**Hand-over after the visit to the sorting-centre integrator**

They fit out parcel sorting centres and want a driverless, counterbalanced stacker truck to sell inside their own systems: about 100 a year. It fetches parcel cages, carries them between sorting lines and sets them on raised stands. People walk on the same floor.

**Load.** 600 kg at 600 mm from the fork face, lifted 1,500 mm, in no more than 15 s. The cages are 800 mm wide and 1,200 mm deep. Under them is a clear height of 70 mm and a clear width of 620 mm between their castors. The fork carriage must be to ISO 2328 class 2A, as their attachments are.

**Building.** Indoors, dry, smooth concrete, with door ramps of 3%. The truck may be 3.0 m long and 1.0 m wide, and no part of it may rise above 2.6 m, even with the forks up. It must turn round, with a cage, inside a circle of 3.2 m. Some sites have upper floors, so it may weigh 1.9 t empty. Reflectors for laser navigation already hang between 2.1 and 2.3 m above the floor.

**Duty.** 1.5 m/s empty and 1.0 m/s laden. Eight-hour shifts, with nobody plugging in chargers; it may charge itself between jobs. Laden, at 1.0 m/s on the level, it must stop within 1 m.

**Safety.** ISO 3691-4 for driverless trucks.

**Service.** Their own fitters look after the trucks on site, with hand tools and a trolley. They want to change the battery and the wearing wheels without taking the mast off, and to buy bearings, seals and chains anywhere.

**Price.** A middle-priced truck. They compare quotes, but a stopped sorting line costs them more than a dearer part.

Processes and suppliers are ours to choose.

## Design

## What the cages and the building ask

X points to the fork tips, from the load axle; heights are from the floor. The forks must enter below 70 mm and end 1,500 mm higher, so their top runs from 50 to 1,550 mm. Two 100 mm blades at 440 mm centres span 540 mm, inside the 620 mm between castors. At 1,070 mm long they stop short of the cage's far side.

With the fork face 160 mm ahead of the load axle, the cage tips the truck with 600 × (0.16 + 0.60) = 456 kg m. Everything behind the axle answers that.

## Weight for braking, not only for balance

| Choice | Taken | Alternative | Why it loses |
|---|---|---|---|
| Drive | one steered, driven wheel at the rear | two driven wheels on the load axle | the mast fills the width between the wheels; moving it forward by a 150 mm motor adds 600 × 0.15 = 90 kg m |
| Lift | 750 mm ram, chains doubling it | 1,500 mm ram | the rod's end would rise to about 3.3 m; the limit is 2.6 m |
| Ballast | 431 kg of steel plates | none | it stands, but with only 182 kg on the drive wheel |

I estimate 1,600 kg empty and a restoring moment of 984 kg m. Laden, the drive wheel keeps (984 − 456)/1.085 = 487 kg. The plates give 330 kg m of this: six under the battery, two under the deck and four beside the drive wheel.

The load wheels have no brakes, so those 487 kg also set the braking. With tyre friction of 0.6 that is 0.6 × 487/2,200 = 0.13 g, and about 0.10 g once weight moves forward. The motor therefore brakes at 0.08 g. With the cage at full height this takes about 0.08 × (600 × 2.2 + 1,600 × 0.6)/1.085 = 168 kg off the drive wheel; 319 kg stay.

## One wheel drives, steers and brakes

- **Traction.** The ramp and rolling drag need 2,200 × 9.81 × (0.03 + 0.02) = 1,080 N. The motor's 170 N m at the 250 mm wheel gives 1,360 N, and 340 N m at peak. At 1.5 m/s the 26:1 gearbox turns the motor at 2,980 rpm, just under its 3,000.
- **Steering.** Turning on the spot when empty scrubs the 80 mm tyre with about 0.6 × 8,900 × 0.02 = 107 N m. A 400 W servo, a 40:1 reducer and a 20:108 gear pair give 230 N m. Steering to 90° puts the turning centre midway between the load wheels.
- **Bearing.** The gearbox hangs on a crossed-roller ring under a 25 mm plate. The motor's peak, 340 N m at the wheel, tips it with 2,720 N × 0.37 m = 1.0 kN m, more than the spring brake does; the supplier must confirm the rating.

## Lifting under a low ceiling

There is no driver to look through the mast, so one central ram will do. It carries twice the load and carriage: 2 × 739 × 9.81 = 14.5 kN, and 14.7 kN with its own moving parts. On a 60 mm bore that is 5.2 MPa; the relief valve opens at 7.5 MPa, or 21 kN.

The crosshead has no guide, so the rod stands free for 0.92 m at the top. At 45 mm it buckles at π²EI/4L² = 123 kN. A 30 mm rod would buckle at 24 kN, hardly above the relief load.

Each leaf chain carries 3.6 kN of its 37 kN. The carriage rollers, 370 mm apart in height, take about 6 kN each. The two mast channels, 115 × 50 × 12 mm, carry about 5 kN m: 5.0 × 10⁶/(2 × 68,700) = 36 MPa. Each fork sees 1.82 × 10⁶/20,400 = 89 MPa in its shank.

The mast hangs by trunnions in two cheeks, 600 mm up. Its foot is shimmed and bolted through wide holes, so it can be set upright.

## Load wheels and frame

Each load wheel takes up to 9 kN, 40 mm outside its cheek. The 35 mm axle sees 356 N m/4,209 mm³ = 85 MPa. The outer of the two 6207 bearings takes 5.5 kN; with a rating of about 25 kN it lasts (25/5.5)³ = 94 million turns, or 59,000 km.

Two 100 × 100 × 8 mm rails join the front to the cabinet. They bend most at the cross plate: 4.1 × 10⁶/157,000 = 26 MPa.

## Pieces for a hundred trucks a year

This volume pays for jigs and one forming tool, but not for castings or moulds.

| Family | Material | Process | What it asks of the shape |
|---|---|---|---|
| Chassis plates | S235, S355 | laser or plasma, welded | flat outlines from one datum; bearing seats machined |
| Rails, posts, sill, top tie | S235, S355 tube | sawn, drilled | vents where welding closes the tube |
| Mast, carriage | S355 | sawn, cut, welded | room for fillets |
| Panels, console | DC01 | laser, folded | one gauge each |
| Rear cover | ABS | vacuum formed | draft, round corners, an open mouth |
| Hubs, pulleys | C45 | turned | bearing seats true to the rim or treads |
| Ring gear; steering pinion | 42CrMo4; 16MnCr5 | turned, hobbed | an open end for the hob |
| Cylinder | S355 tube, iron gland, bronze piston | bought honed; turned | only the mouth is bored |
| Ballast | S235 | plasma | two bolt holes |

Drive unit, power pack, forks, bearings, chains, seals and all controls but one circuit board are bought.

## Power, sensing and cables that move

The battery holds 24 V × 200 Ah = 4.8 kWh. A shift at 480 W takes 3.84 kWh, or 80%, so the truck docks between jobs, at 40% charge at the latest.

Two contactors in series cut each motor. The navigation scanner stands on a gantry, with its head about 2.2 m up.

The traction motor's leads rise in a free arch over the steering axis. The carriage's cable runs in a groove of the far chain pulley, and a spring keeps it taut and gives way as the chains wear. The hose stays still, as the cylinder does.

## Building it and reaching into it

1. Weld and paint the chassis, then fit the wheels.
2. Lower the bay's ballast through the top frame; fit counterweights and electrics through the open stern.
3. Slide in the drive module, built on a bench, and screw on the stern.
4. Bolt in the deck's ballast and lay the foot's shim. Lower the finished mast into its saddles, cap it and bolt the foot.
5. Add forks, logic plate, battery, sensors and covers.

The battery slides out through a side door. With the leads off, four screws free skirt, bumper and contact edge as one, which opens the way to the drive wheel. A load wheel comes off with one locknut.

## Check against the brief

| Target | Verdict |
|---|---|
| 600 kg at 600 mm, 1,500 mm lift | met: 5.2 MPa standing and up to 6.4 at the pump while lifting, relief at 7.5; the cage tips with 456 kg m against 984 |
| Lift in 15 s | to be tested: 8.5 s at full pump flow, about 12 s expected laden |
| Cage entry 70 × 620 mm | met: 50 × 540 mm |
| ISO 2328 class 2A | to be tested with their attachments: the bars span 407 mm, and a 16 mm notch milled in the middle of the upper one locates what could otherwise slide sideways |
| 3.0 × 1.0 m | met: 2.645 × 0.890 m |
| Nothing above 2.6 m | met: backrest at 2.36 m, forks up |
| 3.2 m circle | met: 2.85 m, set by the bumper's corner |
| 1.9 t | about 1.6 t; to be weighed |
| Reflectors at 2.1 to 2.3 m | met with the forks low; a raised cage hides those ahead, so each site's reflector map must be checked for enough beside and behind the truck at every stand |
| 1.5 and 1.0 m/s, 3% ramp | 1.0 m/s on the level and the climb met: 1,080 N of 1,360 N; 1.5 m/s only on a new tyre: 3,000 rpm gives 1.51 m/s, but 1.49 with 2 mm worn off all round, so the motor must be allowed more speed or the gearbox ratio lowered; laden down ramps **missed**: 0.7 m/s, for want of braking; to ask the buyer: is that fast enough there? If not, the load wheels need brakes too |
| Stop within 1 m | to be tested: 0.64 m at 0.08 g, plus 0.2 m for a reaction of 0.2 s |
| Eight-hour shift | to be tested: takes 80% of the rated charge if it never docks |
| ISO 3691-4 | **missed**: the obstacle scanners are not specified to PL d; tipping sideways on three wheels, in curves and with the cage up, is still to be worked out, and the speed in curves set by it |
| Service on site | met for battery, wheels, seals and chains; mast rollers and slewing bearing need a specialist dealer; to ask the buyer: would a spare set on each site do? |
| Middle price | not costed; bought parts and working hours must be priced before release |

The fork-side scanner is the weakest point. It is small enough to fit in the mast's foot, and while the blades cross its plane it sees only between them. Scanners rated PL d must replace those at both ends, and at the forks they must also see outside the blades; they are larger, so their places have to be worked out and may cost length or width. The model that follows still lacks these scanners, and can't be released without them.

Braking comes next, as one tyre does it all. At the stop button, a spring brake of 15 N m would pull with 15 × 26/0.125 = 3,120 N, or 0.14 g laden, and make the tyre slide. The brake therefore has 8 N m: 8 × 26/0.125 = 1,660 N, or 0.077 g laden, which the tyre can pass with the forks low; with the cage at full height it takes a friction of 1,660/(319 × 9.81) = 0.53, close to the 0.6 assumed, so that stop must be tested. Empty, from 1.5 m/s, the truck brakes over 1.1 m, where the stronger brake would take 0.6 m. A wet or oily floor lengthens every laden stop.

Down a 3% ramp only 0.077 − 0.03 = 0.047 g is left, and from 1.0 m/s the laden truck would run on for 1.1 m. The navigation computer, whose map marks the ramps, slows it to 0.7 m/s before them; it then stops in 0.7²/(2 × 0.047 × 9.81) = 0.53 m. That computer isn't rated for safety, so the scanners' laden fields must reach 1.1 + 0.2 = 1.3 m beyond truck and cage, enough to stop from 1.0 m/s on the ramp if it fails to slow the truck.

design.py (build123d, millimetres) builds the pieces and their assembly, and ends with product, the parts list, where each made piece names the folder of its shop programs. Its other words: bodies: what moves as one, the first standing still; joins: how the copies of a body hold; joints: a tree, each at 0 in the pose drawn; stops: copies that meet at the end of a range; couples: gears, screws, belts and cables; rolls: how it runs on the floor; springs: their two ends; cables: drawn only; order: each copy with the way it comes from, and how far; show: about six seconds of the product at work; along: threaded on before the wire is fixed; carries: the load of its use; yearly: how many are made in a year; spec: the ratings, loads, sizes and flows of such a product; drives: what moves each axis; tools: tool points with their payload; unit: two parts of one bought reducer or screw. Part 1 of 5:

FILE: design.py
"""Counterbalanced stacker AGV, 600 kg at 600 mm, 1500 mm of lift.

X points to the fork tips; the datum lies on the floor under the middle of the load axle.
Frame plates are sketched from that datum, so that one hole pattern serves both pieces of a joint.
"""
import math
from functools import cache

from build123d import *


# ---------------------------------------------------------------- stock and standards
G2, G3, G5, G6, G8, G13, G16, G25, G38 = 1.9, 3.04, 4.76, 6.35, 7.94, 12.7, 15.88, 25.4, 38.1  # sheet and plate gauges
PITCH = {3: 0.5, 4: 0.7, 5: 0.8, 6: 1, 8: 1.25, 10: 1.5, 12: 1.75, 16: 2, 24: 3}  # ISO 261 coarse
CLEAR = {3: 3.4, 4: 4.5, 5: 5.5, 6: 6.6, 8: 9, 10: 11, 12: 13.5, 16: 18}  # ISO 273
RIVET_NUT_D, RIVET_NUT_HEAD, RIVET_NUT_L, RIVET_NUT_NECK = 9, 10, 15, 7  # M6, small countersunk head
LEAD = 0.8  # lead-in chamfer of seats and spigots
SIDES = (-1, 1)  # near, far
UP, DOWN, FORE, AFT, NEAR, FAR = (0, 0, 1), (0, 0, -1), (1, 0, 0), (-1, 0, 0), (0, -1, 0), (0, 1, 0)

# ---------------------------------------------------------------- chassis
BODY_Y, TOP_Z, DECK_Z, FLOOR_Z = 430, 930, 160, 60
INNER_Y = BODY_Y - G6
CABINET_X, BULKHEAD_X, POST_X, FRONT_X, CROSS_X = -1000, -890, -620, -540, -106
BAY_X = BULKHEAD_X - G13  # rear face of the bulkhead
RAIL, RAIL_WALL, RAIL_R, RAIL_Y = 100, 8, 12, 395
RAIL_END = CROSS_X - G16
RAIL_IN, RAIL_OUT = RAIL_Y - RAIL / 2, RAIL_Y + RAIL / 2
FLOOR_Y, TONGUE_Y, CHEEK_SEAM_X = 420, 54, -75  # the seam under each cheek ends well short of the axle's seat
LEDGE_W, LEDGE_H = 30, 20
LEDGE_Y, LEDGE_X, LEDGE_L = RAIL_IN - LEDGE_W / 2, -530, 390
DECK_SCREWS = [(x, s * LEDGE_Y) for s in SIDES for x in (-470, -260)]
CHEEK_Y, CHEEK_X0, CHEEK_X1, CHEEK_Z = 342, -90, 60, 600
CHEEK_OUT = CHEEK_Y + G25
BEAM_H = 160
FENDER_R, FENDER_FROM, FENDER_TO = 115, 55, 150
SKIRT_X, SKIRT_R, SKIRT_Z0, SKIRT_Z1, SKIRT_SWEEP, SKIRT_FLAT = -1275, 75, 50, 275, 14, 10
SHELF_X, SHELF_R, SHELF_Z, SHELF_SWEEP, SHELF_END = -1400, 110, 75, 10, -1195
EDGE_W, EDGE_Z0, EDGE_END = 15, 45, -985
EDGE_SCREWS, EDGE_SCREW_Z = (-1048, -1012), 90
EDGE_REAR_Y = (-200, 0, 200)
SKIRT_SCREWS = [(-1016, z) for z in (140, 240)]  # skirt and shelf come off as one to change the drive wheel
WEB_Y, WEB_X = 240, -1235
VENT_AT, VENT_W, VENT_H = (-760, 862), 110, 26
STRIP_W, STRIP_Z0, STRIP_Z1 = 60, 115, 880
FRAME_Z = TOP_Z - G6
PORT_D, POWER_PORT_D = 44, 60  # ports for cables and hose in bulkhead and partition
POWER_PORT, SIGNAL_PORT, LOGIC_PORT, SCREEN_PORT, HOSE_PORT = (-368, 615), (-340, 615), (-340, 680), (0, 885), (-330, 440)  # none lies in the battery's way to its door
MAST_PORT_Y, MAST_PORT_Z, MAST_PORT = (-130, 0, 130), 117, (90, 36)  # cables and, in the middle, the hose pass to the mast
SKIRT_PORTS, SKIRT_PORT_Z = (-215, 215), 120

# ---------------------------------------------------------------- rear cover
COVER_Y, COVER_WALL, COVER_DRAFT, COVER_SLOPE, COVER_EDGE, COVER_TOP = 432, 4, 3, 13, 30, 924
COVER_ROWS = [(255, -1275, -1215, 72), (430, -1273, -1210, 74), (600, -1254, -1186, 78), (770, -1214, -1138, 76), (945, -1152, -1066, 60)]  # z, crown x, corner x, corner radius
HUMP_W, HUMP_L, HUMP_Z, HUMP_H, HUMP_R, HUMP_ROOT = 280, 160, 936, 100, 10, 3
COVER_SEAM, COVER_SCREW_X, COVER_SCREW_Z = 1.5, -1018, (470, 840)

# ---------------------------------------------------------------- cabinet top and front
CONSOLE_X1, CONSOLE_Z, CONSOLE_Y, BUTTON_X = -891, 947, 402, -942
BUTTON_Y, END_Y, BUTTON_HOLE, GAUGE_HOLE = (-180, -90, 0, 90, 180), 345, 22.3, 52.3  # IEC 60947-5-1 holes
STOP_COLLAR_D, STOP_COLLAR_T = 60, 2
CONSOLE_SCREWS = [(x, s * 416) for s in SIDES for x in (-975, -915)]
LID_SCREWS = [(x, s * 400) for s in SIDES for x in (-860, -650)]
SCREEN_X, SCREEN_W, SCREEN_L, SCREEN_RIM = -753, 190, 272, 14
SCREEN_SCREWS = [(SCREEN_X + a * (SCREEN_W - SCREEN_RIM) / 2, b * 100) for a in SIDES for b in SIDES]
PANEL_Y, PANEL_Z = 412, 950
PANEL_SCREW_Z = (220, 560, 900)
FAN_AT, FAN, FAN_PITCH = (200, 300), 92, 82.5

# ---------------------------------------------------------------- gantry
POST_W, POST_WALL, POST_R, POST_TOP = 60, 4, 6, 1900
POST_D, POST_Y, POST_IN, POST_MID = FRONT_X - POST_X, BODY_Y - POST_W / 2, BODY_Y - POST_W, (FRONT_X + POST_X) / 2
SILL_H = 100
HOOD_X, HOOD_Z, SOFFIT_ANGLE, SOFFIT_BEND = -815, 2010, 17.5, -622
SIGN_Z0, SIGN_Z1, SIGN_D, SIGN_SCREW_Z = 1555, 1895, 64, 1528
POST_PORT_Z, SIGN_PORT_Z, SMALL_PORT_D = 760, 1720, 25
NAV_X, NAV_W, NAV_L, NAV_BODY, NAV_TOP = -652, 115, 120, 135, 2252
NAV_PLATE_Z = 2017
NAV_Z = NAV_PLATE_Z + G6
NAV_STUDS = [(-45, 72), (45, 72), (0, -72)]  # three-point levelling
NAV_SCREWS = [(a * 40, b * 40) for a in SIDES for b in SIDES]
ARM_X0, ARM_X1, ARM_W, ARM_H = -905, -725, 100, 18
ARM_SCREWS, BRACKET_SCREWS = [(-795, 0), (-745, 0)], [(-894, s * 22) for s in SIDES]
BRACKET_X, BRACKET_L, BRACKET_W, BRACKET_ANGLE = -876, 68, 84, 40
HOOD_PORTS, HOOD_PORT_D, SOFFIT_PORT_D = [(-565, -300), (-770, -75)], 25, 40  # the grommets pass an M12 plug
HATCH_X, HATCH_L, HATCH_W, HATCH_LAP = -718, 680, 100, 20  # in the soffit, to lay the scanners' leads
HATCH_SCREWS = [(a * HATCH_L / 2, s * (HATCH_W + HATCH_LAP) / 2) for s in SIDES for a in (-1, 0, 1)]
STAND_X, STAND_W, STAND_Z, STAND_HOOD, STAND_FOOT, STAND_T = -1302, 76, 355, 76, 58, G6
STAND_SCREWS = [(-1340, s * 52) for s in SIDES]
GUARD_Z = 225  # underside of the rear scanner
COLLECTOR_X0, COLLECTOR_X1, COLLECTOR_Y0, COLLECTOR_Y1, COLLECTOR_H = -1325, -1280, -320, -80, 85
COLLECTOR_SCREWS = [(-1300, COLLECTOR_Y0 + 15), (-1300, COLLECTOR_Y1 - 15)]

# ---------------------------------------------------------------- ballast and battery
BALLAST_W, BALLAST_L, BALLAST_BOLT_Y = 240, 600, 220
BATTERY_X, DECK_STACK_X, BAY_PLATES, DECK_PLATES = -758, -495, 6, 2
STACK_Z, DECK_STACK_Z, BALLAST_WASHER = FLOOR_Z + BAY_PLATES * G38, FLOOR_Z + DECK_PLATES * G38, 6
BATTERY_W, BATTERY_L, BATTERY_H, TRAY_H = 210, 620, 555, 70
TRAY_Z, TRAY_END, SLIDE_W, SLIDE_T, SLIDE_X, SLIDE_L = STACK_Z + G5, 400, 30, 12, 70, 700  # the battery slides out through the far wall
BATTERY_Z, SLIDE_Y = TRAY_Z + SLIDE_T, TRAY_END - 5 - SLIDE_L / 2
SLIDE_SCREW_V = (-300, 0, 300)
BATTERY_STOP_SCREWS = [(s * 30, 345) for s in SIDES]
GUIDE, GUIDE_Z = (25, 12, 600), 810  # bars 2 mm from the battery's top keep it upright; they are screwed on once the ballast is in
GUIDE_SCREWS = [(s * 265, GUIDE_Z) for s in SIDES]
DOOR_W, DOOR_Z0, DOOR_Z1, DOOR_LAP = 230, 285, 885, (12, 30)
DOOR_SCREWS = [(BATTERY_X + a * 92, z) for z in (DOOR_Z0 - 17, DOOR_Z1 + 17) for a in (-1, 0, 1)]
WEIGHT_X, WEIGHT_Z, WEIGHT_L, WEIGHT_H, WEIGHT_R, WEIGHT_PLATES = -1052, 186, 276, 272, 30, 2  # beside the drive wheel, which they press down for braking; clear of the webs' fillets
WEIGHT_BOLTS = [(WEIGHT_X + a * 100, WEIGHT_Z) for a in SIDES]

# ---------------------------------------------------------------- load wheels
WHEEL_D, WHEEL_W, WHEEL_Y, HUB_D = 200, 70, 372, 150
AXLE_Z, SEAT_GRIP, HUB_GRIP = WHEEL_D / 2, 0.024, 0.01  # N7 for outer rings that turn under the load; K7 in the hub, which the tyre's band closes to N7
AXLE_THREAD, LOCKNUT_FACE, LOCKNUT_D, LOCKNUT_H = 35, 44, 52, 11  # GUK M35 x 1.5, whose face bears on the inner ring
WHEEL_BEARING, HUB_SEATS, AXLE_SEAT, BAND_T, TYRE_GRIP = (35, 72, 17), (4, 41), 36, 5, 0.2  # a 6207 at each end of the hub
HUB_SHOULDER, HUB_FLOOR = [z + WHEEL_BEARING[2] for z in HUB_SEATS]
SPACER_L = WHEEL_Y + HUB_SEATS[0] - CHEEK_OUT
AXLE_NUT = WHEEL_Y + HUB_FLOOR - CHEEK_Y  # from the axle's head

# ---------------------------------------------------------------- drive and steering
STEER_X, DRIVE_D, DRIVE_W, DRIVE_Z = -1085, 250, 80, 382
DRIVE_AXLE, DRIVE_TOP = DRIVE_D / 2, DRIVE_Z + G25
MODULE_SCREWS = [(x, s * (WEB_Y + G38 / 2)) for s in SIDES for x in (-1205, -1105, -1005)]  # the drive plate on its webs
SLEW_BORE, SLEW_D, SLEW_H, SLEW_SPLIT, REGISTER, PLATE_BORE = 160, 295, 35, 227, 6, 240
SLEW_Z = DRIVE_Z + REGISTER - SLEW_H
OUTER_PCD, INNER_PCD, SLEW_SCREWS, SLEW_SINK, MOTOR_PCD, STUD_PCD = 270, 184, 12, 11, 130, 80  # RU228: twelve counterbored holes for M10 in each ring
MODULE, RING_TEETH, PINION_TEETH, BACKLASH, RING_FACE, RING_WEB, RING_BOSS = 3, 108, 20, 0.15, 25, 25, 4
RING_Z = SLEW_Z - RING_BOSS - RING_WEB
RING_H = DRIVE_Z - 2 - RING_Z  # its toothed rim stands up round the bearing, within reach of standard shafts
PINION_Y = MODULE * (RING_TEETH + PINION_TEETH) / 2
PINION_FACE, PINION_BORE, KEY, KEYWAY, KEYWAY_R = 41, 22, 6, 13.8, 0.5  # DIN 6885 key
KEYWAY_W = KEY + 0.07  # D10, as the keyway is hardened and not ground
REDUCER_PILOT, REDUCER_FLANGE, REDUCER_PCD, STEER_RATIO = 80, 90, 100, 40
SHOULDER, SHAFT_END = -12, -48  # from the flange of a 90-frame planetary gearbox
PINION_Z = DRIVE_TOP + SHOULDER - PINION_FACE
ENCODER_D, ENCODER_L, ENCODER_PILOT, ENCODER_PCD, ENCODER_SHAFT, ENCODER_FLAT = 58, 52, 36, 48, 10, 4.5  # 58 mm clamping flange
ENCODER_NOSE, ENCODER_END, CUP_DEPTH, CUP_T, CUP_PCD = 10, 30, 14, 6, 92
ENCODER_Z = DRIVE_TOP - CUP_DEPTH
ENCODER_PINION_Z, ENCODER_HUB, ENCODER_HUB_R, ENCODER_FACE = ENCODER_Z - ENCODER_NOSE - 1, 10, 13, 14
HELICAL, BEVEL, COUNTER_Y = 4, 6.5, 70
MOTOR_D, MOTOR_Z, MOTOR_L = 150, RING_Z + 10, 260
MOTOR_TOP = MOTOR_Z + MOTOR_L
STOP_R, SWITCH_ANGLE, BUFFER_ANGLE, BUFFER_H = 135, 75, 60, 26  # the switches act at 94 degrees of steering, the buffers at 108
DOG_X, DOG_FOOT, DOG_FOOT_H, DOG_L, DOG_W, DOG_R = -91, 28, 32, 68, 24, 144
PACK_X, PACK_Y, TANK_W, TANK_L, TANK_H, TANK_WALL, TANK_MOUTH, MANIFOLD_H = -1065, -343, 130, 116, 345, 3, 80, 65  # 4.4 L of room; the ram takes 2.1
PACK_SCREWS = [(-1148, -325), (-982, -365)]
HOSE_X, HOSE_R, PLATE_PORT_D = -918, 100, 40
PLATE_PORTS = [(-945, y) for y in SKIRT_PORTS]

# ---------------------------------------------------------------- mast
MAST_X0, MAST_X1, MAST_Y, MAST_TOP, FLANGE, MAST_WALL = -30, 85, 332, 2060, 50, 12
MAST_MID = (MAST_X0 + MAST_X1) / 2
TRUNNION_X, TRUNNION_D, TRUNNION_L, TRUNNION_PLAY = -5, 40, 38, 0.1
CAP_SPAN, CAP_H, CAP_WALL = 84, 14, 13  # the caps' feet seat on the cheeks
CAP_Y = CHEEK_Y + G25 / 2
FOOT_X, FOOT_Y, FOOT_Z = -98, 325, FLOOR_Z + G2  # on a shim chosen once the trunnions lie in their saddles
FOOT_TOE, FOOT_TOE_Y = 9, 250  # a ledge for the foot tie's front fillet
FOOT_TOP, FOOT_HOLE, FOOT_WASHER = FOOT_Z + G25, 20, 3  # the holes leave room to set the mast upright
FOOT_SCREWS = [(-76, y) for y in (-260, -60, 60, 260)]  # they keep the mast from tilting on its trunnions
TIE_W, MIDDLE_TIE_Z, MIDDLE_TIE_H = 30, 810, 80
FOOT_TIE_W, FOOT_TIE_H = 20, 60  # 11 mm from the foot's washers: 6 for the fillet, and 5 to set the mast
TIE_X = MAST_X0 - TIE_W / 2
TOP_TIE_X, TOP_TIE_W, TOP_TIE_H, TOP_TIE_WALL, TOP_TIE_R, TOP_TIE_Z, GUSSET_Z = -100, 40, 100, 5, 8, 2055, 1900
LIFT_DOWN, LIFT_UP = -230, 1270  # travel of the forks from where they are drawn

# ---------------------------------------------------------------- lift cylinder and chains
RAM_X, BARREL_D, BARREL_BORE, BARREL_L, ROD_D = 5, 70, 60, 860, 45
BASE_L, BASE_SPIGOT, STEM_R, OIL_PORT_Z = 85, 26, 28, FOOT_TOP + FOOT_TIE_H / 2
BARREL_Z = FOOT_TOP + BASE_L
BARREL_TOP = BARREL_Z + BARREL_L
COLLAR_D, COLLAR_H, GLAND_H, GLAND_PCD, PISTON_H = 104, 20, 28, 87, 45
PISTON_Z = BARREL_Z + BASE_SPIGOT - LIFT_DOWN / 2
GLAND_SPIGOT = BARREL_TOP - (PISTON_Z + PISTON_H + LIFT_UP / 2)
SHEAVE_Z, HEAD_W, HEAD_L, HEAD_Z, HEAD_H, PIN_D, SOCKET_L = 1340, 60, 116, 1275, 90, 25, 40
ROD_L = HEAD_Z + SOCKET_L - PISTON_Z - PISTON_H
KEEPER_L, KEEPER_GAP, KEEPER_SCREWS = 232, 35, [(s * 20, s * 35) for s in SIDES]  # 4 mm over the chains' backs, and 2 over the pulleys' rims
KEEPER_Z = HEAD_Z + HEAD_H + KEEPER_GAP
CHAIN_Y, CHAIN_D, CHAIN_R, LEAD_Y = 78, 12, RAM_X - TIE_X, 105
PULLEY_BEARING, PULLEY_Y, PULLEY_W = (25, 62, 17), 66, 48  # 6305
BEARING_Y = CHAIN_Y - PULLEY_BEARING[2] / 2
ANCHOR_L, CLEVIS_H, NUT_12, TAKE_UP = 140, 35, 10.8, (14, 50)  # take-up of the chains at tie and carriage
# A sprung tube in the middle tie keeps the carriage's cable at 10 to 30 N, and gives as much as the chains wear, 28 mm at 2%
TENSIONER_D, TENSIONER_BORE, TENSIONER_RANGE, TENSIONER_SOCKET = 12, 8, [-8, 32], 20
SPRING_WIRE, SPRING_D, SPRING_COILS, SPRING_FREE, SPRING_L = 1.5, 20, 16, 100, 70
SPRING_SEAT_D, SPRING_SEAT_T, SPRING_Z = 24, 8, MIDDLE_TIE_Z - SPRING_L

# ---------------------------------------------------------------- carriage and forks
FORK_X, FORK_Z, FORK_Y, FORK_L, FORK_W, FORK_T = 160, 280, 220, 1070, 100, 35
HEEL_R, SHANK_H, TAPER_L, TIP_T, TIP_CORNER = 25, 480, 600, 15, 25
BAR_W, BAR_H, BAR_Y = 30, 100, 340
CARRIAGE_H, LIP_W, LIP_H, LIP_ANGLE, FORK_DROP, NOTCH_W, NOTCH_H = 407, 16, 13, 20, 76, 16, 10  # ISO 2328 class 2A
LIP_ROOT = LIP_W + LIP_H * math.tan(math.radians(LIP_ANGLE))
BAR_X = FORK_X - FORK_T - BAR_W
BAR_Z0 = FORK_Z - FORK_T + FORK_DROP
BAR_Z1 = BAR_Z0 + CARRIAGE_H
HOOK_L, HOOK_W, HOOK_H, HOOK_PLAY, LATCH_X, NOTCH_Y = 80, 30, 25, 0.5, 11, (120, 170, 220, 270)
TIP_SENSOR_D, TIP_SENSOR_L, TIP_SENSOR_Y, TIP_RECESS_D, TIP_RECESS = 6.5, 35, 30, 8, 12  # the sensor lies back in a pocket
DUCT_W, DUCT_DEPTH, DUCT_COVER_W, DUCT_COVER_T, DUCT_BAY, LEAD_EXIT = 6, 9, 9, 2, 50, 220  # its lead lies in a covered groove in the far flank, on the neutral axis
ROLLER, ROLLER_Z, ROLLER_Y, CARRIAGE_Y = (35, 90.5, 26), (335, 705), 284, 277
PAD_T, PAD_SHIM = 7.5, 2  # 0 to 4 mm of shims set each pad 0.5 from its channel
ROLLER_PLAY = MAST_X1 - MAST_X0 - 2 * MAST_WALL - ROLLER[1]
ROLLER_AT = [(MAST_MID + a * ROLLER_PLAY / 2, z) for a, z in zip(SIDES, ROLLER_Z)]  # the lower rollers run on the rear flanges and the upper on the front, with the forks level
LUG_Z = 395
BACKREST_X, BACKREST_W, BACKREST_T, BACKREST_R, BACKREST_Z0, BACKREST_Z1, BACKREST_BAR_Z = 92, 50, 10, 30, 335, 1090, (800, 945)
BACKREST_SCREW_Z = (355, 400, 650, 695)
WIRE_X, WIRE_Y, WIRE_Z = 15, 170, 660  # draw wire of the height encoder

# ---------------------------------------------------------------- electrics
EAR, EAR_T, SOCKET_H = 8, 3, 3  # mounting ears and sockets of bought cases
BAY_UNITS = {  # on the bulkhead: y, z, width, height, depth
    "Traction controller": (130, 800, 180, 140, 70), "Steering drive": (330, 770, 70, 150, 50), "Main fuse": (-345, 850, 100, 70, 70),
    "Main contactor": (-190, 855, 100, 70, 70), "Branch fuse": (-190, 745, 80, 50, 36), "Drive contactor": (-50, 850, 100, 60, 70),
    "Pump contactor": (-190, 560, 100, 60, 70), "Charge contactor": (-190, 460, 100, 60, 70),
    "Junction box": (135, POWER_PORT[1], 280, 70, 58), "Beeper": (330, 545, 44, 44, 30), "Steering fuse": (300, 892, 60, 30, 25),
    "Dock converter": (-45, 445, 90, 50, 30), "Battery socket": (376, 480, 44, 90, 85),
    "Radio": (-60, 705, 110, 70, 34)}  # the radio sends through the plastic cover
THICK_OFF, THIN_OFF = 43, 19  # the looms lie so far behind the bulkhead
BOX_WAYS, BOX_PITCH, BOX_END_PITCH, M12_SOCKET, M23_SOCKET = 10, 26, 30, 12, 23  # a row of sockets on top and one below, and a pair at each end
SOCKET_AT, SOCKET_NOSE = BAY_UNITS["Battery socket"][:2], (37, 74, G13 + 4)  # its nose looks through the bulkhead, just inside the battery's door
PLUG_BODY, PLUG_TONGUE, PLUG_POLES = (33, 70, 75), (28, 64, 35), 36
DETENT_AT, DETENT_W, DETENT_H, DETENT_ARM = 28, 16, 0.8, 2.5  # two sprung arms of the tongue keep the plug in
ISOLATOR_AT, ISOLATOR = (-940, 650), (56, 90, 45)  # in the far wall
ISOLATOR_SCREWS = [(ISOLATOR_AT[0], ISOLATOR_AT[1] + s * 32) for s in SIDES]
HEAVY_X, HEAVY_D, HEAVY_Z = -956, 15, 675  # the lead from the isolator to the main fuse
CLEATS = [(y, HEAVY_Z, 20, 30, 66) for y in (-165, 288)]
LOGIC_UNITS = {  # on the backplate
    "Navigation computer": (130, 760, 220, 150, 58), "Converter": (-170, 650, 200, 98, 40), "Safety controller": (-200, 385, 150, 200, 45)}
CARRIAGE_UNITS = {"Load sensor": (0, 0, 40, 26, 48), "Carriage junction box": (95, 0, 40, 26, 30)}  # on the lower bar
BACKPLATE_X, BACKPLATE_Y, BACKPLATE_Z0, BACKPLATE_Z1, BACKPLATE_GAP = POST_X + 8, 305, 250, 850, 8
BACKPLATE_SCREWS = [(s * (BACKPLATE_Y - 15), z) for s in SIDES for z in (BACKPLATE_Z0 + 15, BACKPLATE_Z1 - 15)]
UNIT_X = BACKPLATE_X + G5
DIN_Y, DIN_Z, DIN_L, TERMINALS_L = 70, 520, 420, 380  # EN 60715 rail 35 x 7.5
BOARD_AT, BOARD_W, BOARD_H, BOARD_T, BOARD_GAP = (-40, 360), 120, 80, 1.6, 8
BOARD_PLUGS, BOARD_PLUG_V = (-38, -12, 24), 32  # supply and CAN, inputs, outputs
BOARD_FEED_U, BOARD_SAFE_V, BOARD_DOCK_V = 53, 15, -10  # feeds from the safety controller and from the dock
BOARD_HOLES = [(a * (BOARD_W / 2 - 5), b * (BOARD_H / 2 - 5)) for a in SIDES for b in SIDES]
RISER_CLIP_Y, RISER_CLIP_Z, CLIP_REACH, CLIP_RISE, CLIP_T = 326, (1100, 1450, 1800), 12, 4, 1.5
GLAND_L, GLAND_THREAD_L = 22, 8  # cable glands M12
SWITCH_Y, SWITCH_CUBE, UPPER_SWITCH_Y, UPPER_SWITCH_Z = -190, (40, 40, 45), 260, 2005
FLAG_X, FLAG_H, FLAG_WEB_Y, FLAG_Z = MAST_X0 + SWITCH_CUBE[2] + 5, 40, SWITCH_Y - 25, 360  # it covers the lower switch in the last 10 mm of lowering
FLAG_SCREWS = [(FLAG_WEB_Y - 24, FLAG_Z + s * 10) for s in SIDES]
FORK_SCANNER_X, FORK_SCANNER_EAR, FORK_SCANNER_POST = 60, 41, 28  # it hangs head down and looks out under the lowered carriage, 10 mm behind its bar


# ================================================================ features
def block(x0, x1, y0, y1, z0, z1, mode=Mode.ADD):
    with Locations(((x0 + x1) / 2, (y0 + y1) / 2, (z0 + z1) / 2)):
        Box(abs(x1 - x0), abs(y1 - y0), abs(z1 - z0), mode=mode)


def rod(d, start, end, at=((0, 0),), plane=Plane.XY, mode=Mode.ADD):
    """Cylinders square to a plane, at points of that plane."""
    with Locations(*[plane * Pos(u, v, (start + end) / 2) for u, v in at]):
        Cylinder(d / 2, abs(end - start), mode=mode)


def bore(d, start, end, at=((0, 0),), plane=Plane.XY):
    rod(d, start, end, at, plane, Mode.SUBTRACT)


def turned(profile):
    """Revolves a half section of (radius, z) about Z."""
    with BuildSketch(Plane.XZ) as half:
        Polygon(*profile, align=None)
    revolve(half.sketch, Axis.Z)


def ring(bore_d, outer_d, length, edge=0.5):
    """Half section of a ring with broken edges."""
    a, b = bore_d / 2, outer_d / 2
    return [(a + edge, 0), (b - edge, 0), (b, edge), (b, length - edge), (b - edge, length), (a + edge, length), (a, length - edge), (a, edge)]


def circle(pcd, count, start=0, centre=(0, 0)):
    return [(centre[0] + pcd / 2 * math.cos(a), centre[1] + pcd / 2 * math.sin(a)) for a in (math.radians(start + 360 * k / count) for k in range(count))]


def windows(d, points):
    with Locations(*points):
        Circle(d / 2, mode=Mode.SUBTRACT)


def span(u0, u1, v0, v1, r=0, mode=Mode.ADD):
    with Locations(((u0 + u1) / 2, (v0 + v1) / 2)):
        RectangleRounded(u1 - u0, v1 - v0, r, mode=mode) if r else Rectangle(u1 - u0, v1 - v0, mode=mode)


def corners_at(sketch, points):
    return [sketch.vertices().sort_by_distance((*p, 0))[0] for p in points]


def both_sides(points):
    """An outline from its half with y > 0."""
    return points + [(x, -y) for x, y in reversed(points)]


def hole(at, along, d, depth, blind=False, **more):
    """A drilled hole; with tap=M it is drawn at the thread's major diameter, with sink=D it is countersunk."""
    return dict(at=tuple(at), along=tuple(along), d=d, depth=depth, blind=blind, **more)


def thread(at, along, m, depth, blind=False, pitch=None):
    pitch = pitch or PITCH[m]
    return hole(at, along, round(m - pitch + 0.001, 1), depth + 3 * pitch * blind, blind, tap=m, pitch=pitch, tap_depth=depth)


def nut_hole(at, along, wall):
    """For a rivet nut, where the wall is too thin to tap."""
    return hole(at, along, RIVET_NUT_D, wall, sink=RIVET_NUT_HEAD)


def tapped(m, points, t):
    """Threads right through a plate."""
    return [thread((u, v, t), DOWN, m, t) for u, v in points]


def drill(holes):
    for h in holes:
        mouth = Plane(h["at"], z_dir=h["along"])
        bore(h.get("ream", h["d"]), -2, h["depth"], plane=mouth)
        if "tap" in h:
            bore(h["tap"], -2, h["tap_depth"], plane=mouth)
        if h["blind"]:
            with Locations(mouth.offset(h["depth"])):
                Cone(h["d"] / 2, 0, 0.3 * h["d"], align=(Align.CENTER, Align.CENTER, Align.MIN), mode=Mode.SUBTRACT)
        if "sink" in h:
            with Locations(mouth):
                Cone(h["sink"] / 2, 0, h["sink"] / 2, align=(Align.CENTER, Align.CENTER, Align.MIN), mode=Mode.SUBTRACT)


def folded(line, t, r):
    """Section of a folded sheet: line is one of its faces, the metal lies to the left, r is the inside radius."""
    points = [Vector(p) for p in line]
    ways = [(b - a).normalized() for a, b in zip(points, points[1:])]
    left = [Vector(-w.Y, w.X) for w in ways]
    back = [p + (a + b) * (t / (1 + a.dot(b))) for p, a, b in zip(points, left[:1] + left, left + left[-1:])]
    with BuildSketch() as section:
        Polygon(*[(p.X, p.Y) for p in points + back[::-1]], align=None)
        for k in range(1, len(points) - 1):
            turns_left = ways[k - 1].cross(ways[k]).Z > 0
            fillet(section.vertices().sort_by_distance(points[k])[0], r + t * turns_left)
            fillet(section.vertices().sort_by_distance(back[k])[0], r + t * (not turns_left))
    return section.sketch


def tube_section(w, h, wall, r):
    with BuildSketch() as section:
        RectangleRounded(w, h, r)
        RectangleRounded(w - 2 * wall, h - 2 * wall, r - wall, mode=Mode.SUBTRACT)
    return section.sketch


def stern_radius(corner, sweep):
    a = math.radians(sweep)
    return (BODY_Y - SKIRT_FLAT * math.cos(a) - corner * (1 - math.sin(a))) / math.sin(a)


def stern(crown, corner, sweep, front, grow=0):
    """Plan of the rounded rear: a wide arc, two corners and two straight sides."""
    a, radius = math.radians(sweep), stern_radius(corner, sweep)
    x, y = crown + radius - (radius + grow) * math.cos(a), (radius + grow) * math.sin(a)
    u, v = x + SKIRT_FLAT * math.sin(a), y + SKIRT_FLAT * math.cos(a)
    side = u + (corner + grow) * math.cos(a)
    with BuildSketch() as plan:
        with BuildLine():
            ThreePointArc((x, -y), (crown - grow, 0), (x, y))
            for s in SIDES:
                Line((x, s * y), (u, s * v))
                RadiusArc((u, s * v), (side, s * (BODY_Y + grow)), s * (corner + grow))
                Line((side, s * (BODY_Y + grow)), (front, s * (BODY_Y + grow)))
            Line((front, -BODY_Y - grow), (front, BODY_Y + grow))
        make_face()
    return plan.sketch


def on_stern(crown, corner, sweep, y, z, grow=0):
    """A point of that arc, and the way out from it."""
    radius = stern_radius(corner, sweep)
    out = Vector(-math.sqrt(radius**2 - y**2), y, 0) / radius
    return Vector(crown + radius, 0, z) + out * (radius + grow), out


def gear_outline(teeth, phase=0):
    """20 degree involute teeth with the root that a hob leaves; at phase 0 a tooth points along X."""
    pressure, pitch_r = math.radians(20), MODULE * teeth / 2
    base, tip, root = pitch_r * math.cos(pressure), pitch_r + MODULE, pitch_r - 1.25 * MODULE
    involute = lambda r: math.tan(math.acos(base / r)) - math.acos(base / r)
    flank = lambda r: (math.pi * MODULE / 4 - BACKLASH / 2) / pitch_r + involute(pitch_r) - involute(r)
    nose, sunk = 0.2 * MODULE, 1.05 * MODULE  # the hob's rounded tip, and its centre below the pitch line
    corner = math.pi * MODULE / 4 - BACKLASH / 2 + sunk * math.tan(pressure) + nose / math.cos(pressure)

    def root_curve(part):
        rolled = part * sunk / math.tan(pressure)
        reach = 1 + nose / math.hypot(rolled, sunk)
        x, y = rolled * reach, pitch_r - sunk * reach
        return math.hypot(x, y), (corner + rolled) / pitch_r - math.atan2(x, y)

    start = root_curve(1)[0]
    side = [root_curve(part) for part in (0, 0.25, 0.6)] + [(r, flank(r)) for r in (start + (tip - start) * k / 4 for k in range(5))]
    polar = lambda r, a: (r * math.cos(a), r * math.sin(a))
    edges = []
    for k in range(teeth):
        mid, step = 2 * math.pi * (k + phase) / teeth, 2 * math.pi / teeth
        rising, falling = [polar(r, mid - a) for r, a in side], [polar(r, mid + a) for r, a in reversed(side)]
        edges += [Edge.make_spline([Vector(p) for p in rising]), Edge.make_three_point_arc(rising[-1], polar(tip, mid), falling[0]),
                  Edge.make_spline([Vector(p) for p in falling]), Edge.make_three_point_arc(falling[-1], polar(root, mid + step / 2), polar(root, mid + step - side[0][1]))]
    return Wire(edges)


def plan_at(z):
    return Pos(0, 0, z)


def side_at(y):
    """A plate sketched in (x, z); it runs from y toward the viewer."""
    return Location(Plane.XZ.offset(-y))


def across_at(x):
    """A plate sketched in (y, z); it runs from x toward the forks."""
    return Location(Plane.YZ.offset(x))


def seat(at, way, x_dir=None):
    """A piece's origin at a point, with its Z along way."""
    return Location(Plane(tuple(at), x_dir=x_dir or (FAR if abs(Vector(way).X) > 0.99 else FORE if abs(Vector(way).X) < 0.01 else None), z_dir=way))


def outward(s, x, y, z):
    return seat((x, s * y, z), (0, s, 0))


def ears(y, z, w, *_):
    return [(y + s * (w / 2 + EAR), z) for s in SIDES]


# ================================================================ chassis weldment
BALLAST_BOLTS = [(x, s * BALLAST_BOLT_Y) for x in (BATTERY_X, DECK_STACK_X) for s in SIDES]
FLOOR_HOLES = [thread((x, y, 0), UP, 16, G16) for x, y in BALLAST_BOLTS + FOOT_SCREWS]  # tapped from below, where the welded chassis is open


def make_floor_plate():
    with BuildPart() as part:
        with BuildSketch():
            Polygon(*both_sides([(BULKHEAD_X, FLOOR_Y), (RAIL_END, FLOOR_Y), (RAIL_END, CHEEK_OUT), (CHEEK_SEAM_X, CHEEK_OUT), (CHEEK_SEAM_X, FOOT_Y),
                                 (MAST_X0, FOOT_Y), (MAST_X0, TONGUE_Y), (RAM_X + STEM_R, TONGUE_Y)]), align=None)
        extrude(amount=G16)
        drill(FLOOR_HOLES)
    return part.part


RAIL_L = RAIL_END - BULKHEAD_X
RAIL_HOLES = [hole((0, RAIL / 2, RAIL_L / 5), NEAR, 8, RAIL_WALL)]  # vents the welded tube


def make_side_rail():
    with BuildPart() as part:
        extrude(tube_section(RAIL, RAIL, RAIL_WALL, RAIL_R), RAIL_L)
        drill(RAIL_HOLES)
    return part.part


BULKHEAD_HOLES = tapped(5, [p for unit in [*BAY_UNITS.values(), *CLEATS] for p in ears(*unit)], G13)
BULKHEAD_HOLES += [hole((y, z, G13), DOWN, CLEAR[6], G13) for y, z in GUIDE_SCREWS]


def make_bulkhead():
    with BuildPart() as part:
        with BuildSketch():
            span(-INNER_Y, INNER_Y, DECK_Z, FRAME_Z)
            span(-RAIL_OUT, RAIL_OUT, SKIRT_Z0, DECK_Z)
            windows(PORT_D, [HOSE_PORT])
            windows(POWER_PORT_D, [POWER_PORT])
            with Locations(SOCKET_AT):
                RectangleRounded(SOCKET_NOSE[0] + 2, SOCKET_NOSE[1] + 2, 4, mode=Mode.SUBTRACT)
        extrude(amount=G13)
        drill(BULKHEAD_HOLES)
    return part.part


def make_cross_plate():
    with BuildPart() as part:
        with BuildSketch():
            span(-RAIL_OUT, RAIL_OUT, FLOOR_Z, DECK_Z, RAIL_R)
            with Locations(*[(y, MAST_PORT_Z) for y in MAST_PORT_Y]):
                SlotOverall(*MAST_PORT, mode=Mode.SUBTRACT)
        extrude(amount=G16)
    return part.part


LEDGE_HOLES = [thread((0, LEDGE_H / 2, x - LEDGE_X), NEAR, 8, LEDGE_H) for x, y in DECK_SCREWS if y > 0]


def make_deck_ledge():
    with BuildPart() as part:
        with BuildSketch():
            Rectangle(LEDGE_W, LEDGE_H)
        extrude(amount=LEDGE_L)
        drill(LEDGE_HOLES)
    return part.part


CHEEK_OUTLINE = [(CROSS_X, FLOOR_Z), (CHEEK_X1 - 20, FLOOR_Z), (CHEEK_X1, FLOOR_Z + 20), (CHEEK_X1, CHEEK_Z), (CHEEK_X0, CHEEK_Z), (CHEEK_X0, DECK_Z + 16), (CROSS_X, DECK_Z)]
CHEEK_HOLES = [thread((TRUNNION_X + s * CAP_SPAN / 2, CHEEK_Z, G25 / 2), NEAR, 8, 20, True) for s in SIDES]


def make_mast_cheek():
    with BuildPart() as part:
        with BuildSketch():
            Polygon(*CHEEK_OUTLINE, align=None)
            windows(AXLE_SEAT, [(0, AXLE_Z)])
            windows(TRUNNION_D, [(TRUNNION_X, CHEEK_Z)])
        extrude(amount=G25)
        drill(CHEEK_HOLES)
    return part.part


def make_cheek_beam():
    with BuildPart() as part:
        with BuildSketch():
            RectangleRounded(2 * CHEEK_OUT, BEAM_H, 3)
        extrude(amount=G16)
    return part.part


FENDER_W = RAIL_OUT - CHEEK_OUT


def make_fender():
    with BuildPart() as part:
        with BuildSketch(Plane.XZ):
            span(FENDER_R, FENDER_R + G5, 0, FENDER_W)
        revolve(axis=Axis.Z, revolution_arc=FENDER_TO - FENDER_FROM)
    return part.part


def post_holes(s):
    inner, out = -s * POST_W / 2, (0, s, 0)
    holes = [nut_hole((POST_D / 2, 0, z - DECK_Z), AFT, POST_WALL) for z in PANEL_SCREW_Z]
    holes += [nut_hole((a * 18, inner, SIGN_SCREW_Z - DECK_Z), out, POST_WALL) for a in SIDES]
    holes += [hole((0, inner, POST_PORT_Z - DECK_Z), out, SMALL_PORT_D, POST_WALL)]
    return holes + [hole((0, inner, SIGN_PORT_Z - DECK_Z), out, 16, POST_WALL)] * (s < 0)


def post(s):
    with BuildPart() as part:
        extrude(tube_section(POST_D, POST_W, POST_WALL, POST_R), POST_TOP - DECK_Z)
        drill(post_holes(s))
    return part.part


def make_near_post():
    return post(-1)


def make_far_post():
    return post(1)


SILL_HOLES = [hole((0, -SILL_H / 2, POST_IN), FAR, 8, POST_WALL)]  # vents the welded tube


def make_sill():
    with BuildPart() as part:
        extrude(tube_section(POST_D, SILL_H, POST_WALL, POST_R), 2 * POST_IN)
        drill(SILL_HOLES)
    return part.part


PARTITION_HOLES = tapped(6, BACKPLATE_SCREWS, G6) + [hole((y, z, G6), DOWN, CLEAR[6], G6) for y, z in GUIDE_SCREWS]


def make_partition():
    with BuildPart() as part:
        with BuildSketch():
            span(-INNER_Y, INNER_Y, DECK_Z, FRAME_Z)
            windows(PORT_D, [SIGNAL_PORT, LOGIC_PORT, SCREEN_PORT])
        extrude(amount=G6)
        drill(PARTITION_HOLES)
    return part.part


WEB_HOLES = tapped(16, WEIGHT_BOLTS, G38) + [thread((x, DRIVE_Z, G38 / 2), NEAR, 12, 28, True) for x, y in MODULE_SCREWS if y > 0]


def make_drive_web():
    with BuildPart() as part:
        with BuildSketch():
            span(WEB_X, BAY_X, SKIRT_Z0, DRIVE_Z)
        extrude(amount=G38)
        drill(WEB_HOLES)
    return part.part


OUTER_SCREWS, INNER_SCREWS = [circle(pcd, SLEW_SCREWS, 180 / SLEW_SCREWS) for pcd in (OUTER_PCD, INNER_PCD)]
STOP_PLACES = {angle: [(STOP_R * math.cos(math.radians(angle)), s * STOP_R * math.sin(math.radians(angle))) for s in SIDES] for angle in (SWITCH_ANGLE, BUFFER_ANGLE)}
LIMIT_SCREWS = [(x + a * 10, y) for x, y in STOP_PLACES[SWITCH_ANGLE] for a in SIDES]
REDUCER_SCREWS, CUP_SCREWS = circle(REDUCER_PCD, 4, 45, (0, PINION_Y)), circle(CUP_PCD, 2, 0, (0, -PINION_Y))
DRIVE_PLATE_HOLES = (tapped(10, OUTER_SCREWS, G25) + tapped(12, STOP_PLACES[BUFFER_ANGLE], G25) + tapped(10, [(x - STEER_X, y) for x, y in PACK_SCREWS], G25)
                     + [{**thread((x, y, G25), DOWN, m, depth), "depth": G25} for m, depth, points in ((6, 17, REDUCER_SCREWS), (5, 12, CUP_SCREWS)) for x, y in points]
                     + [thread((x, y, G25), DOWN, 4, 7, True) for x, y in LIMIT_SCREWS]
                     + [hole((x - STEER_X, y, G25), DOWN, CLEAR[12], G25) for x, y in MODULE_SCREWS])


def drive_plate_outline():
    with BuildSketch() as plan:
        Polygon(*both_sides([(BAY_X - STEER_X, 405), (-70, 405), (-115, 350), (WEB_X - STEER_X, WEB_Y + G38), (-172, 100)]), align=None)
        span(PACK_X - STEER_X - TANK_W / 2 - 4, PACK_X - STEER_X + TANK_W / 2 + 4, -BODY_Y - 10, PACK_Y + TANK_L / 2 + 4, 6, Mode.SUBTRACT)
        windows(PLATE_BORE, [(0, 0)])
        windows(PLATE_PORT_D, [(x - STEER_X, y) for x, y in PLATE_PORTS])
    return plan.sketch


def make_drive_plate():  # it carries the whole drive module and is screwed on, its front edge against the bulkhead
    with BuildPart() as part:
        extrude(drive_plate_outline(), G25)
        bore(SLEW_D + 0.1, 0, REGISTER)
        bore(REDUCER_PILOT, 0, G25, [(0, s * PINION_Y) for s in SIDES])
        drill(DRIVE_PLATE_HOLES)
    return part.part


WALL_OUTLINE = [(CABINET_X, SKIRT_Z0), (BAY_X, SKIRT_Z0), (BAY_X, DECK_Z), (POST_X, DECK_Z), (POST_X, TOP_Z), (CABINET_X, TOP_Z)]
FAR_WALL_HOLES = tapped(6, DOOR_SCREWS, G6)


def vent_window():
    span(VENT_AT[0] - VENT_W / 2, VENT_AT[0] + VENT_W / 2, VENT_AT[1] - VENT_H / 2, VENT_AT[1] + VENT_H / 2, 4, Mode.SUBTRACT)


def make_side_wall():
    with BuildPart() as part:
        with BuildSketch():
            Polygon(*WALL_OUTLINE, align=None)
            vent_window()
        extrude(amount=G6)
    return part.part


def make_far_wall():  # with the battery's doorway and the isolator's holes
    with BuildPart() as part:
        with BuildSketch():
            Polygon(*WALL_OUTLINE, align=None)
            span(BATTERY_X - DOOR_W / 2, BATTERY_X + DOOR_W / 2, DOOR_Z0, DOOR_Z1, 4, Mode.SUBTRACT)
            windows(30, [ISOLATOR_AT])
            windows(CLEAR[6], ISOLATOR_SCREWS)
        extrude(amount=G6)
        drill(FAR_WALL_HOLES)
    return part.part


def make_battery_door():
    with BuildPart() as part:
        with BuildSketch():
            span(BATTERY_X - DOOR_W / 2 - DOOR_LAP[0], BATTERY_X + DOOR_W / 2 + DOOR_LAP[0], DOOR_Z0 - DOOR_LAP[1], DOOR_Z1 + DOOR_LAP[1], 8)
            vent_window()
            windows(CLEAR[6] + 0.4, DOOR_SCREWS)
        extrude(amount=G6)
    return part.part


SKIRT = (SKIRT_X, SKIRT_R, SKIRT_SWEEP)
SKIRT_HOLES = [thread((x, s * BODY_Y, EDGE_SCREW_Z - SKIRT_Z0), (0, -s, 0), 6, G6) for s in SIDES for x in EDGE_SCREWS]
SKIRT_HOLES += [hole((x, s * BODY_Y, z - SKIRT_Z0), (0, -s, 0), CLEAR[6] + 0.4, G6, sink=13.6) for s in SIDES for x, z in SKIRT_SCREWS]
SKIRT_HOLES += [hole(at, -out, SMALL_PORT_D, G6 + 1) for at, out in (on_stern(*SKIRT, y, SKIRT_PORT_Z - SKIRT_Z0) for y in SKIRT_PORTS)]


def make_skirt():
    with BuildPart() as part:
        with BuildSketch():
            add(stern(*SKIRT, CABINET_X))
            add(stern(*SKIRT, CABINET_X, -G6), mode=Mode.SUBTRACT)
        extrude(amount=SKIRT_Z1 - SKIRT_Z0)
        drill(SKIRT_HOLES)
    return part.part


SHELF = (SHELF_X, SHELF_R, SHELF_SWEEP)
SHELF_HOLES = tapped(6, STAND_SCREWS, G13) + tapped(8, COLLECTOR_SCREWS, G13)
SHELF_HOLES += [thread(at, -out, 5, 12, True) for at, out in (on_stern(*SHELF, y, G13 / 2) for y in EDGE_REAR_Y)]


def make_bumper_shelf():
    with BuildPart() as part:
        with BuildSketch():
            add(stern(*SHELF, SHELF_END))
            add(stern(*SKIRT, CABINET_X, 0.2), mode=Mode.SUBTRACT)
        extrude(amount=G13)
        drill(SHELF_HOLES)
    return part.part


STRIP_HOLES = tapped(6, [(x - CABINET_X, z - STRIP_Z0) for x, z in [*SKIRT_SCREWS, *[(COVER_SCREW_X, z) for z in COVER_SCREW_Z]]], G6)


def make_cover_strip():
    with BuildPart() as part:
        with BuildSketch():
            span(-STRIP_W / 2, STRIP_W / 2, 0, STRIP_Z1 - STRIP_Z0, 4)
        extrude(amount=G6)
        drill(STRIP_HOLES)
    return part.part


TOP_FRAME_HOLES = tapped(6, LID_SCREWS, G6) + tapped(5, CONSOLE_SCREWS, G6)


def make_top_frame():
    with BuildPart() as part:
        with BuildSketch():
            span(CABINET_X, POST_X, -INNER_Y, INNER_Y)
            span(CABINET_X + 15, BAY_X - 5, -385, 385, 8, Mode.SUBTRACT)
            span(BATTERY_X - BALLAST_W / 2 - 4, BATTERY_X + BALLAST_W / 2 + 4, -380, 380, 8, Mode.SUBTRACT)
        extrude(amount=G6)
        drill(TOP_FRAME_HOLES)
    return part.part


def soffit_z(x):
    return POST_TOP + (SOFFIT_BEND - x) * math.tan(math.radians(SOFFIT_ANGLE))


HATCH = Plane((HATCH_X, 0, soffit_z(HATCH_X) - POST_TOP), x_dir=FAR, z_dir=Vector(DOWN).rotate(Axis.Y, SOFFIT_ANGLE))
SOFFIT_HOLES = [thread(HATCH.from_local_coords(p), -HATCH.z_dir, 5, G3) for p in HATCH_SCREWS]


def make_gantry_soffit():
    with BuildPart() as part:
        extrude(Plane.XZ * folded([(HOOD_X, soffit_z(HOOD_X) - POST_TOP), (SOFFIT_BEND, 0), (FRONT_X, 0)], G3, 3), BODY_Y, both=True)
        bore(SOFFIT_PORT_D, -1, G3 + 1, [(POST_MID, s * POST_Y) for s in SIDES])
        with BuildSketch(HATCH):
            RectangleRounded(HATCH_L, HATCH_W, 15)
        extrude(amount=2 * G3, both=True, mode=Mode.SUBTRACT)
        drill(SOFFIT_HOLES)
    return part.part


def make_soffit_hatch():
    with BuildPart() as part:
        with BuildSketch():
            RectangleRounded(HATCH_L + 2 * HATCH_LAP, HATCH_W + 2 * HATCH_LAP, 6)
            windows(CLEAR[5] + 0.5, HATCH_SCREWS)
        extrude(amount=G2)
    return part.part


HOOD_NUTS = ARM_SCREWS + [(NAV_X + u, v) for u, v in NAV_STUDS]
HOOD_HOLES = [nut_hole((x, y, 0), DOWN, G3) for x, y in HOOD_NUTS]

def make_gantry_hood():
    r, gap = 3, 0.5
    bend, low, nose = r + G3, POST_TOP + G3 - HOOD_Z, soffit_z(HOOD_X) + G3 + gap - HOOD_Z
    with BuildPart() as part:
        extrude(Plane.XZ * folded([(FRONT_X, low), (FRONT_X, 0), (HOOD_X, 0), (HOOD_X, nose)], G3, r), BODY_Y - bend, both=True)
        extrude(Plane.YZ.offset(HOOD_X + bend) * folded([(BODY_Y, -3 * bend), (BODY_Y, 0), (-BODY_Y, 0), (-BODY_Y, -3 * bend)], G3, r), FRONT_X - HOOD_X - 2 * bend)
        with BuildSketch(Plane.XZ.offset(BODY_Y - G3), Plane.XZ.offset(-BODY_Y)):
            Polygon((HOOD_X, -bend - 2), (HOOD_X, nose), (SOFFIT_BEND + 1, low), (FRONT_X, low), (FRONT_X, -bend - 2), align=None)
        extrude(amount=G3)
        for x, z in ((FRONT_X - G3, low), (HOOD_X, nose)):
            block(x, x + G3, -BODY_Y + G3 + gap, BODY_Y - G3 - gap, z, -bend - 2)
        bore(HOOD_PORT_D, -G3, 0, HOOD_PORTS)
        drill(HOOD_HOLES)
    return part.part


# ================================================================ ballast, panels and covers
BALLAST_HOLES = [hole((0, s * BALLAST_BOLT_Y, G38), DOWN, CLEAR[16], G38) for s in SIDES]


def make_ballast_plate():
    with BuildPart() as part:
        with BuildSketch():
            RectangleRounded(BALLAST_W, BALLAST_L, 15)
        extrude(amount=G38)
        drill(BALLAST_HOLES)
    return part.part


WEIGHT_HOLES = [hole((x - WEIGHT_X, 0, G38), DOWN, CLEAR[16], G38) for x, _ in WEIGHT_BOLTS]


def make_counterweight():
    with BuildPart() as part:
        with BuildSketch():
            RectangleRounded(WEIGHT_L, WEIGHT_H, WEIGHT_R)
        extrude(amount=G38)
        drill(WEIGHT_HOLES)
    return part.part


SLIDE_SCREWS = [(s * SLIDE_X, SLIDE_Y + v) for s in SIDES for v in SLIDE_SCREW_V]
TRAY_HOLES = tapped(5, SLIDE_SCREWS, G5) + tapped(8, BATTERY_STOP_SCREWS, G5)
SLIDE_SINK = 0.5
SLIDE_HOLES = [hole((0, SLIDE_T / 2, v), NEAR, CLEAR[5], SLIDE_T, sink=11.2 + 2 * SLIDE_SINK) for v in SLIDE_SCREW_V]
GUIDE_HOLES = [thread((GUIDE[0] / 2, 0, y), AFT, 6, GUIDE[0]) for y, _ in GUIDE_SCREWS]


def make_battery_tray():  # open toward the door
    end, side, r = BATTERY_L / 2 + 1 + G5, BATTERY_W / 2 + 1 + G5, 5
    with BuildPart() as part:
        extrude(Plane.YZ * folded([(-end, TRAY_H), (-end, 0), (TRAY_END, 0)], G5, r), side - G5 - r, both=True)
        extrude(Plane.XZ.offset(-TRAY_END) * folded([(-side, TRAY_H), (-side, 0), (side, 0), (side, TRAY_H)], G5, r), TRAY_END + end - G5 - r, NEAR)
        bore(CLEAR[16], 0, G5, [(0, s * BALLAST_BOLT_Y) for s in SIDES])
        drill(TRAY_HOLES)
    return part.part


def make_battery_slide():
    return flat_bar(SLIDE_W, SLIDE_T, SLIDE_L, SLIDE_HOLES)


def make_battery_guide():
    return flat_bar(*GUIDE, GUIDE_HOLES)


def make_battery_stop():
    face = BATTERY_L / 2 + 1
    with BuildPart() as part:
        extrude(Plane.YZ * folded([(face, TRAY_H), (face, 0), (face + 55, 0)], G5, 5), SLIDE_X - SLIDE_W / 2 - 5, both=True)
        bore(CLEAR[8], 0, G5, BATTERY_STOP_SCREWS)
    return part.part


def make_deck_plate():
    with BuildPart() as part:
        with BuildSketch():
            span(FRONT_X, RAIL_END - 1, -RAIL_IN + 1, RAIL_IN - 1, 4)
            windows(CLEAR[8], DECK_SCREWS)
        extrude(amount=G5)
    return part.part


PANEL_SCREWS = [(s * POST_Y, z) for s in SIDES for z in PANEL_SCREW_Z]
FAN_SCREWS = [(FAN_AT[0] + a * FAN_PITCH / 2, FAN_AT[1] + b * FAN_PITCH / 2) for a in SIDES for b in SIDES]


def make_front_panel():
    with BuildPart() as part:
        with BuildSketch():
            span(-PANEL_Y, PANEL_Y, DECK_Z + 6, PANEL_Z, 5)
            windows(CLEAR[6] + 0.4, PANEL_SCREWS)
            windows(CLEAR[4], FAN_SCREWS)
            with Locations(FAN_AT, (-FAN_AT[0], TOP_Z - 80)):  # air inlet and outlet
                with GridLocations(0, 10, 1, 7):
                    SlotOverall(68, 5, mode=Mode.SUBTRACT)
        extrude(amount=G3)
    return part.part


DIN_SCREWS = [(DIN_Y + s * (DIN_L / 2 - 10), DIN_Z) for s in SIDES]
BOARD_SCREWS = [(BOARD_AT[0] + u, BOARD_AT[1] + v) for u, v in BOARD_HOLES]
BACKPLATE_HOLES = tapped(4, [p for unit in LOGIC_UNITS.values() for p in ears(*unit)] + DIN_SCREWS, G5) + tapped(3, BOARD_SCREWS, G5)


def make_backplate():
    with BuildPart() as part:
        with BuildSketch():
            span(-BACKPLATE_Y, BACKPLATE_Y, BACKPLATE_Z0, BACKPLATE_Z1, 5)
            windows(CLEAR[6] + 0.4, BACKPLATE_SCREWS)
        extrude(amount=G5)
        drill(BACKPLATE_HOLES)
    return part.part


def make_io_board():
    with BuildPart() as part:
        with BuildSketch():
            Rectangle(BOARD_W, BOARD_H)
            windows(3.2, BOARD_HOLES)
        extrude(amount=BOARD_T)
    return part.part


def make_lid():
    with BuildPart() as part:
        with BuildSketch():
            span(CONSOLE_X1 + 2, POST_X - 8, -BODY_Y, BODY_Y, 4)
            with Locations((SCREEN_X, 0)):
                RectangleRounded(SCREEN_W - 2 * SCREEN_RIM + 1, SCREEN_L - 2 * SCREEN_RIM + 1, 2, mode=Mode.SUBTRACT)
            windows(CLEAR[6] + 0.4, LID_SCREWS)
            windows(CLEAR[4], SCREEN_SCREWS)
        extrude(amount=G3)
    return part.part


def make_console():
    r, h = 2, CONSOLE_Z - TOP_Z
    hat = [(BODY_Y, G2), (CONSOLE_Y, G2), (CONSOLE_Y, h), (-CONSOLE_Y, h), (-CONSOLE_Y, G2), (-BODY_Y, G2)]
    with BuildPart() as part:
        extrude(Plane.YZ.offset(CABINET_X + r + G2) * folded(hat, G2, r), CONSOLE_X1 - CABINET_X - 2 * (r + G2))
        extrude(Plane.XZ * folded([(CONSOLE_X1, 0), (CONSOLE_X1, h), (CABINET_X, h), (CABINET_X, 0)], G2, r), CONSOLE_Y - r - G2, both=True)
        bore(BUTTON_HOLE, 0, h, [(BUTTON_X, y) for y in (*BUTTON_Y, END_Y)])
        bore(GAUGE_HOLE, 0, h, [(BUTTON_X, -END_Y)])
        bore(CLEAR[5] + 0.5, 0, G2, CONSOLE_SCREWS)
    return part.part


def cover_side(x, inset=0):
    return COVER_Y - inset + (x - CABINET_X) * math.tan(math.radians(COVER_DRAFT))


@cache
def cover_body(inset, past):
    """The cover's skin as a solid, inset by its wall for the room inside; it runs past the cabinet's edge."""
    front, lean, draft = CABINET_X + past, math.radians(COVER_SLOPE), math.tan(math.radians(COVER_DRAFT))
    with BuildPart() as hump:
        for x in (front, CABINET_X - HUMP_L + inset):
            grow = (x - CABINET_X) * draft - inset
            with BuildSketch(Plane.YZ.offset(x)):
                span(-HUMP_W / 2 - grow, HUMP_W / 2 + grow, HUMP_Z - HUMP_H, HUMP_Z + grow)
        loft()
        fillet([e for e in hump.edges() if e.center().X < front - 1 and e.center().Z > HUMP_Z - HUMP_H + 1], HUMP_R - inset)
    with BuildPart() as body:
        for k, (z, crown, corner, r) in enumerate(COVER_ROWS):
            below, above = COVER_ROWS[max(k - 1, 0)], COVER_ROWS[min(k + 1, len(COVER_ROWS) - 1)]
            wall = inset * math.hypot(1, (above[1] - below[1]) / (above[0] - below[0]))
            with BuildSketch(Plane.XY.offset(z)) as section:
                with BuildLine():
                    ThreePointArc((corner, -cover_side(corner)), (crown, 0), (corner, cover_side(corner)))
                    Polyline((corner, cover_side(corner)), (front + 20, cover_side(front + 20)), (front + 20, -cover_side(front + 20)), (corner, -cover_side(corner)))
                make_face()
                fillet(section.vertices().group_by(Axis.X)[0], r)
                if inset:
                    offset(amount=-(inset + wall) / 2)
        loft()
        split(bisect_by=Plane.YZ.offset(front), keep=Keep.BOTTOM)
        split(bisect_by=Plane((CABINET_X, 0, COVER_TOP), z_dir=(-math.sin(lean), 0, math.cos(lean))).offset(-inset), keep=Keep.BOTTOM)
        top = body.faces().filter_by(GeomType.PLANE).sort_by(Axis.Z)[-1]
        fillet([e for e in top.edges() if e.center().X < front - 1], COVER_EDGE - inset)
        shell = body.part
        add(hump.part)
        fillet(new_edges(shell, hump.part, combined=body.part).filter_by(lambda e: e.center().X < front - 1), HUMP_ROOT + inset)
    return body.part


COVER_HOLES = [hole((COVER_SCREW_X, s * cover_side(COVER_SCREW_X), z), (0, -s, 0), 10, COVER_WALL + 1) for s in SIDES for z in COVER_SCREW_Z]


def make_rear_cover():
    with BuildPart() as part:
        add(cover_body(0, 10))
        split(bisect_by=Plane.XY.offset(SKIRT_Z1 + COVER_SEAM))
        split(bisect_by=Plane.YZ.offset(CABINET_X - COVER_SEAM), keep=Keep.BOTTOM)
        add(cover_body(COVER_WALL, 20), mode=Mode.SUBTRACT)
        drill(COVER_HOLES)
    return part.part
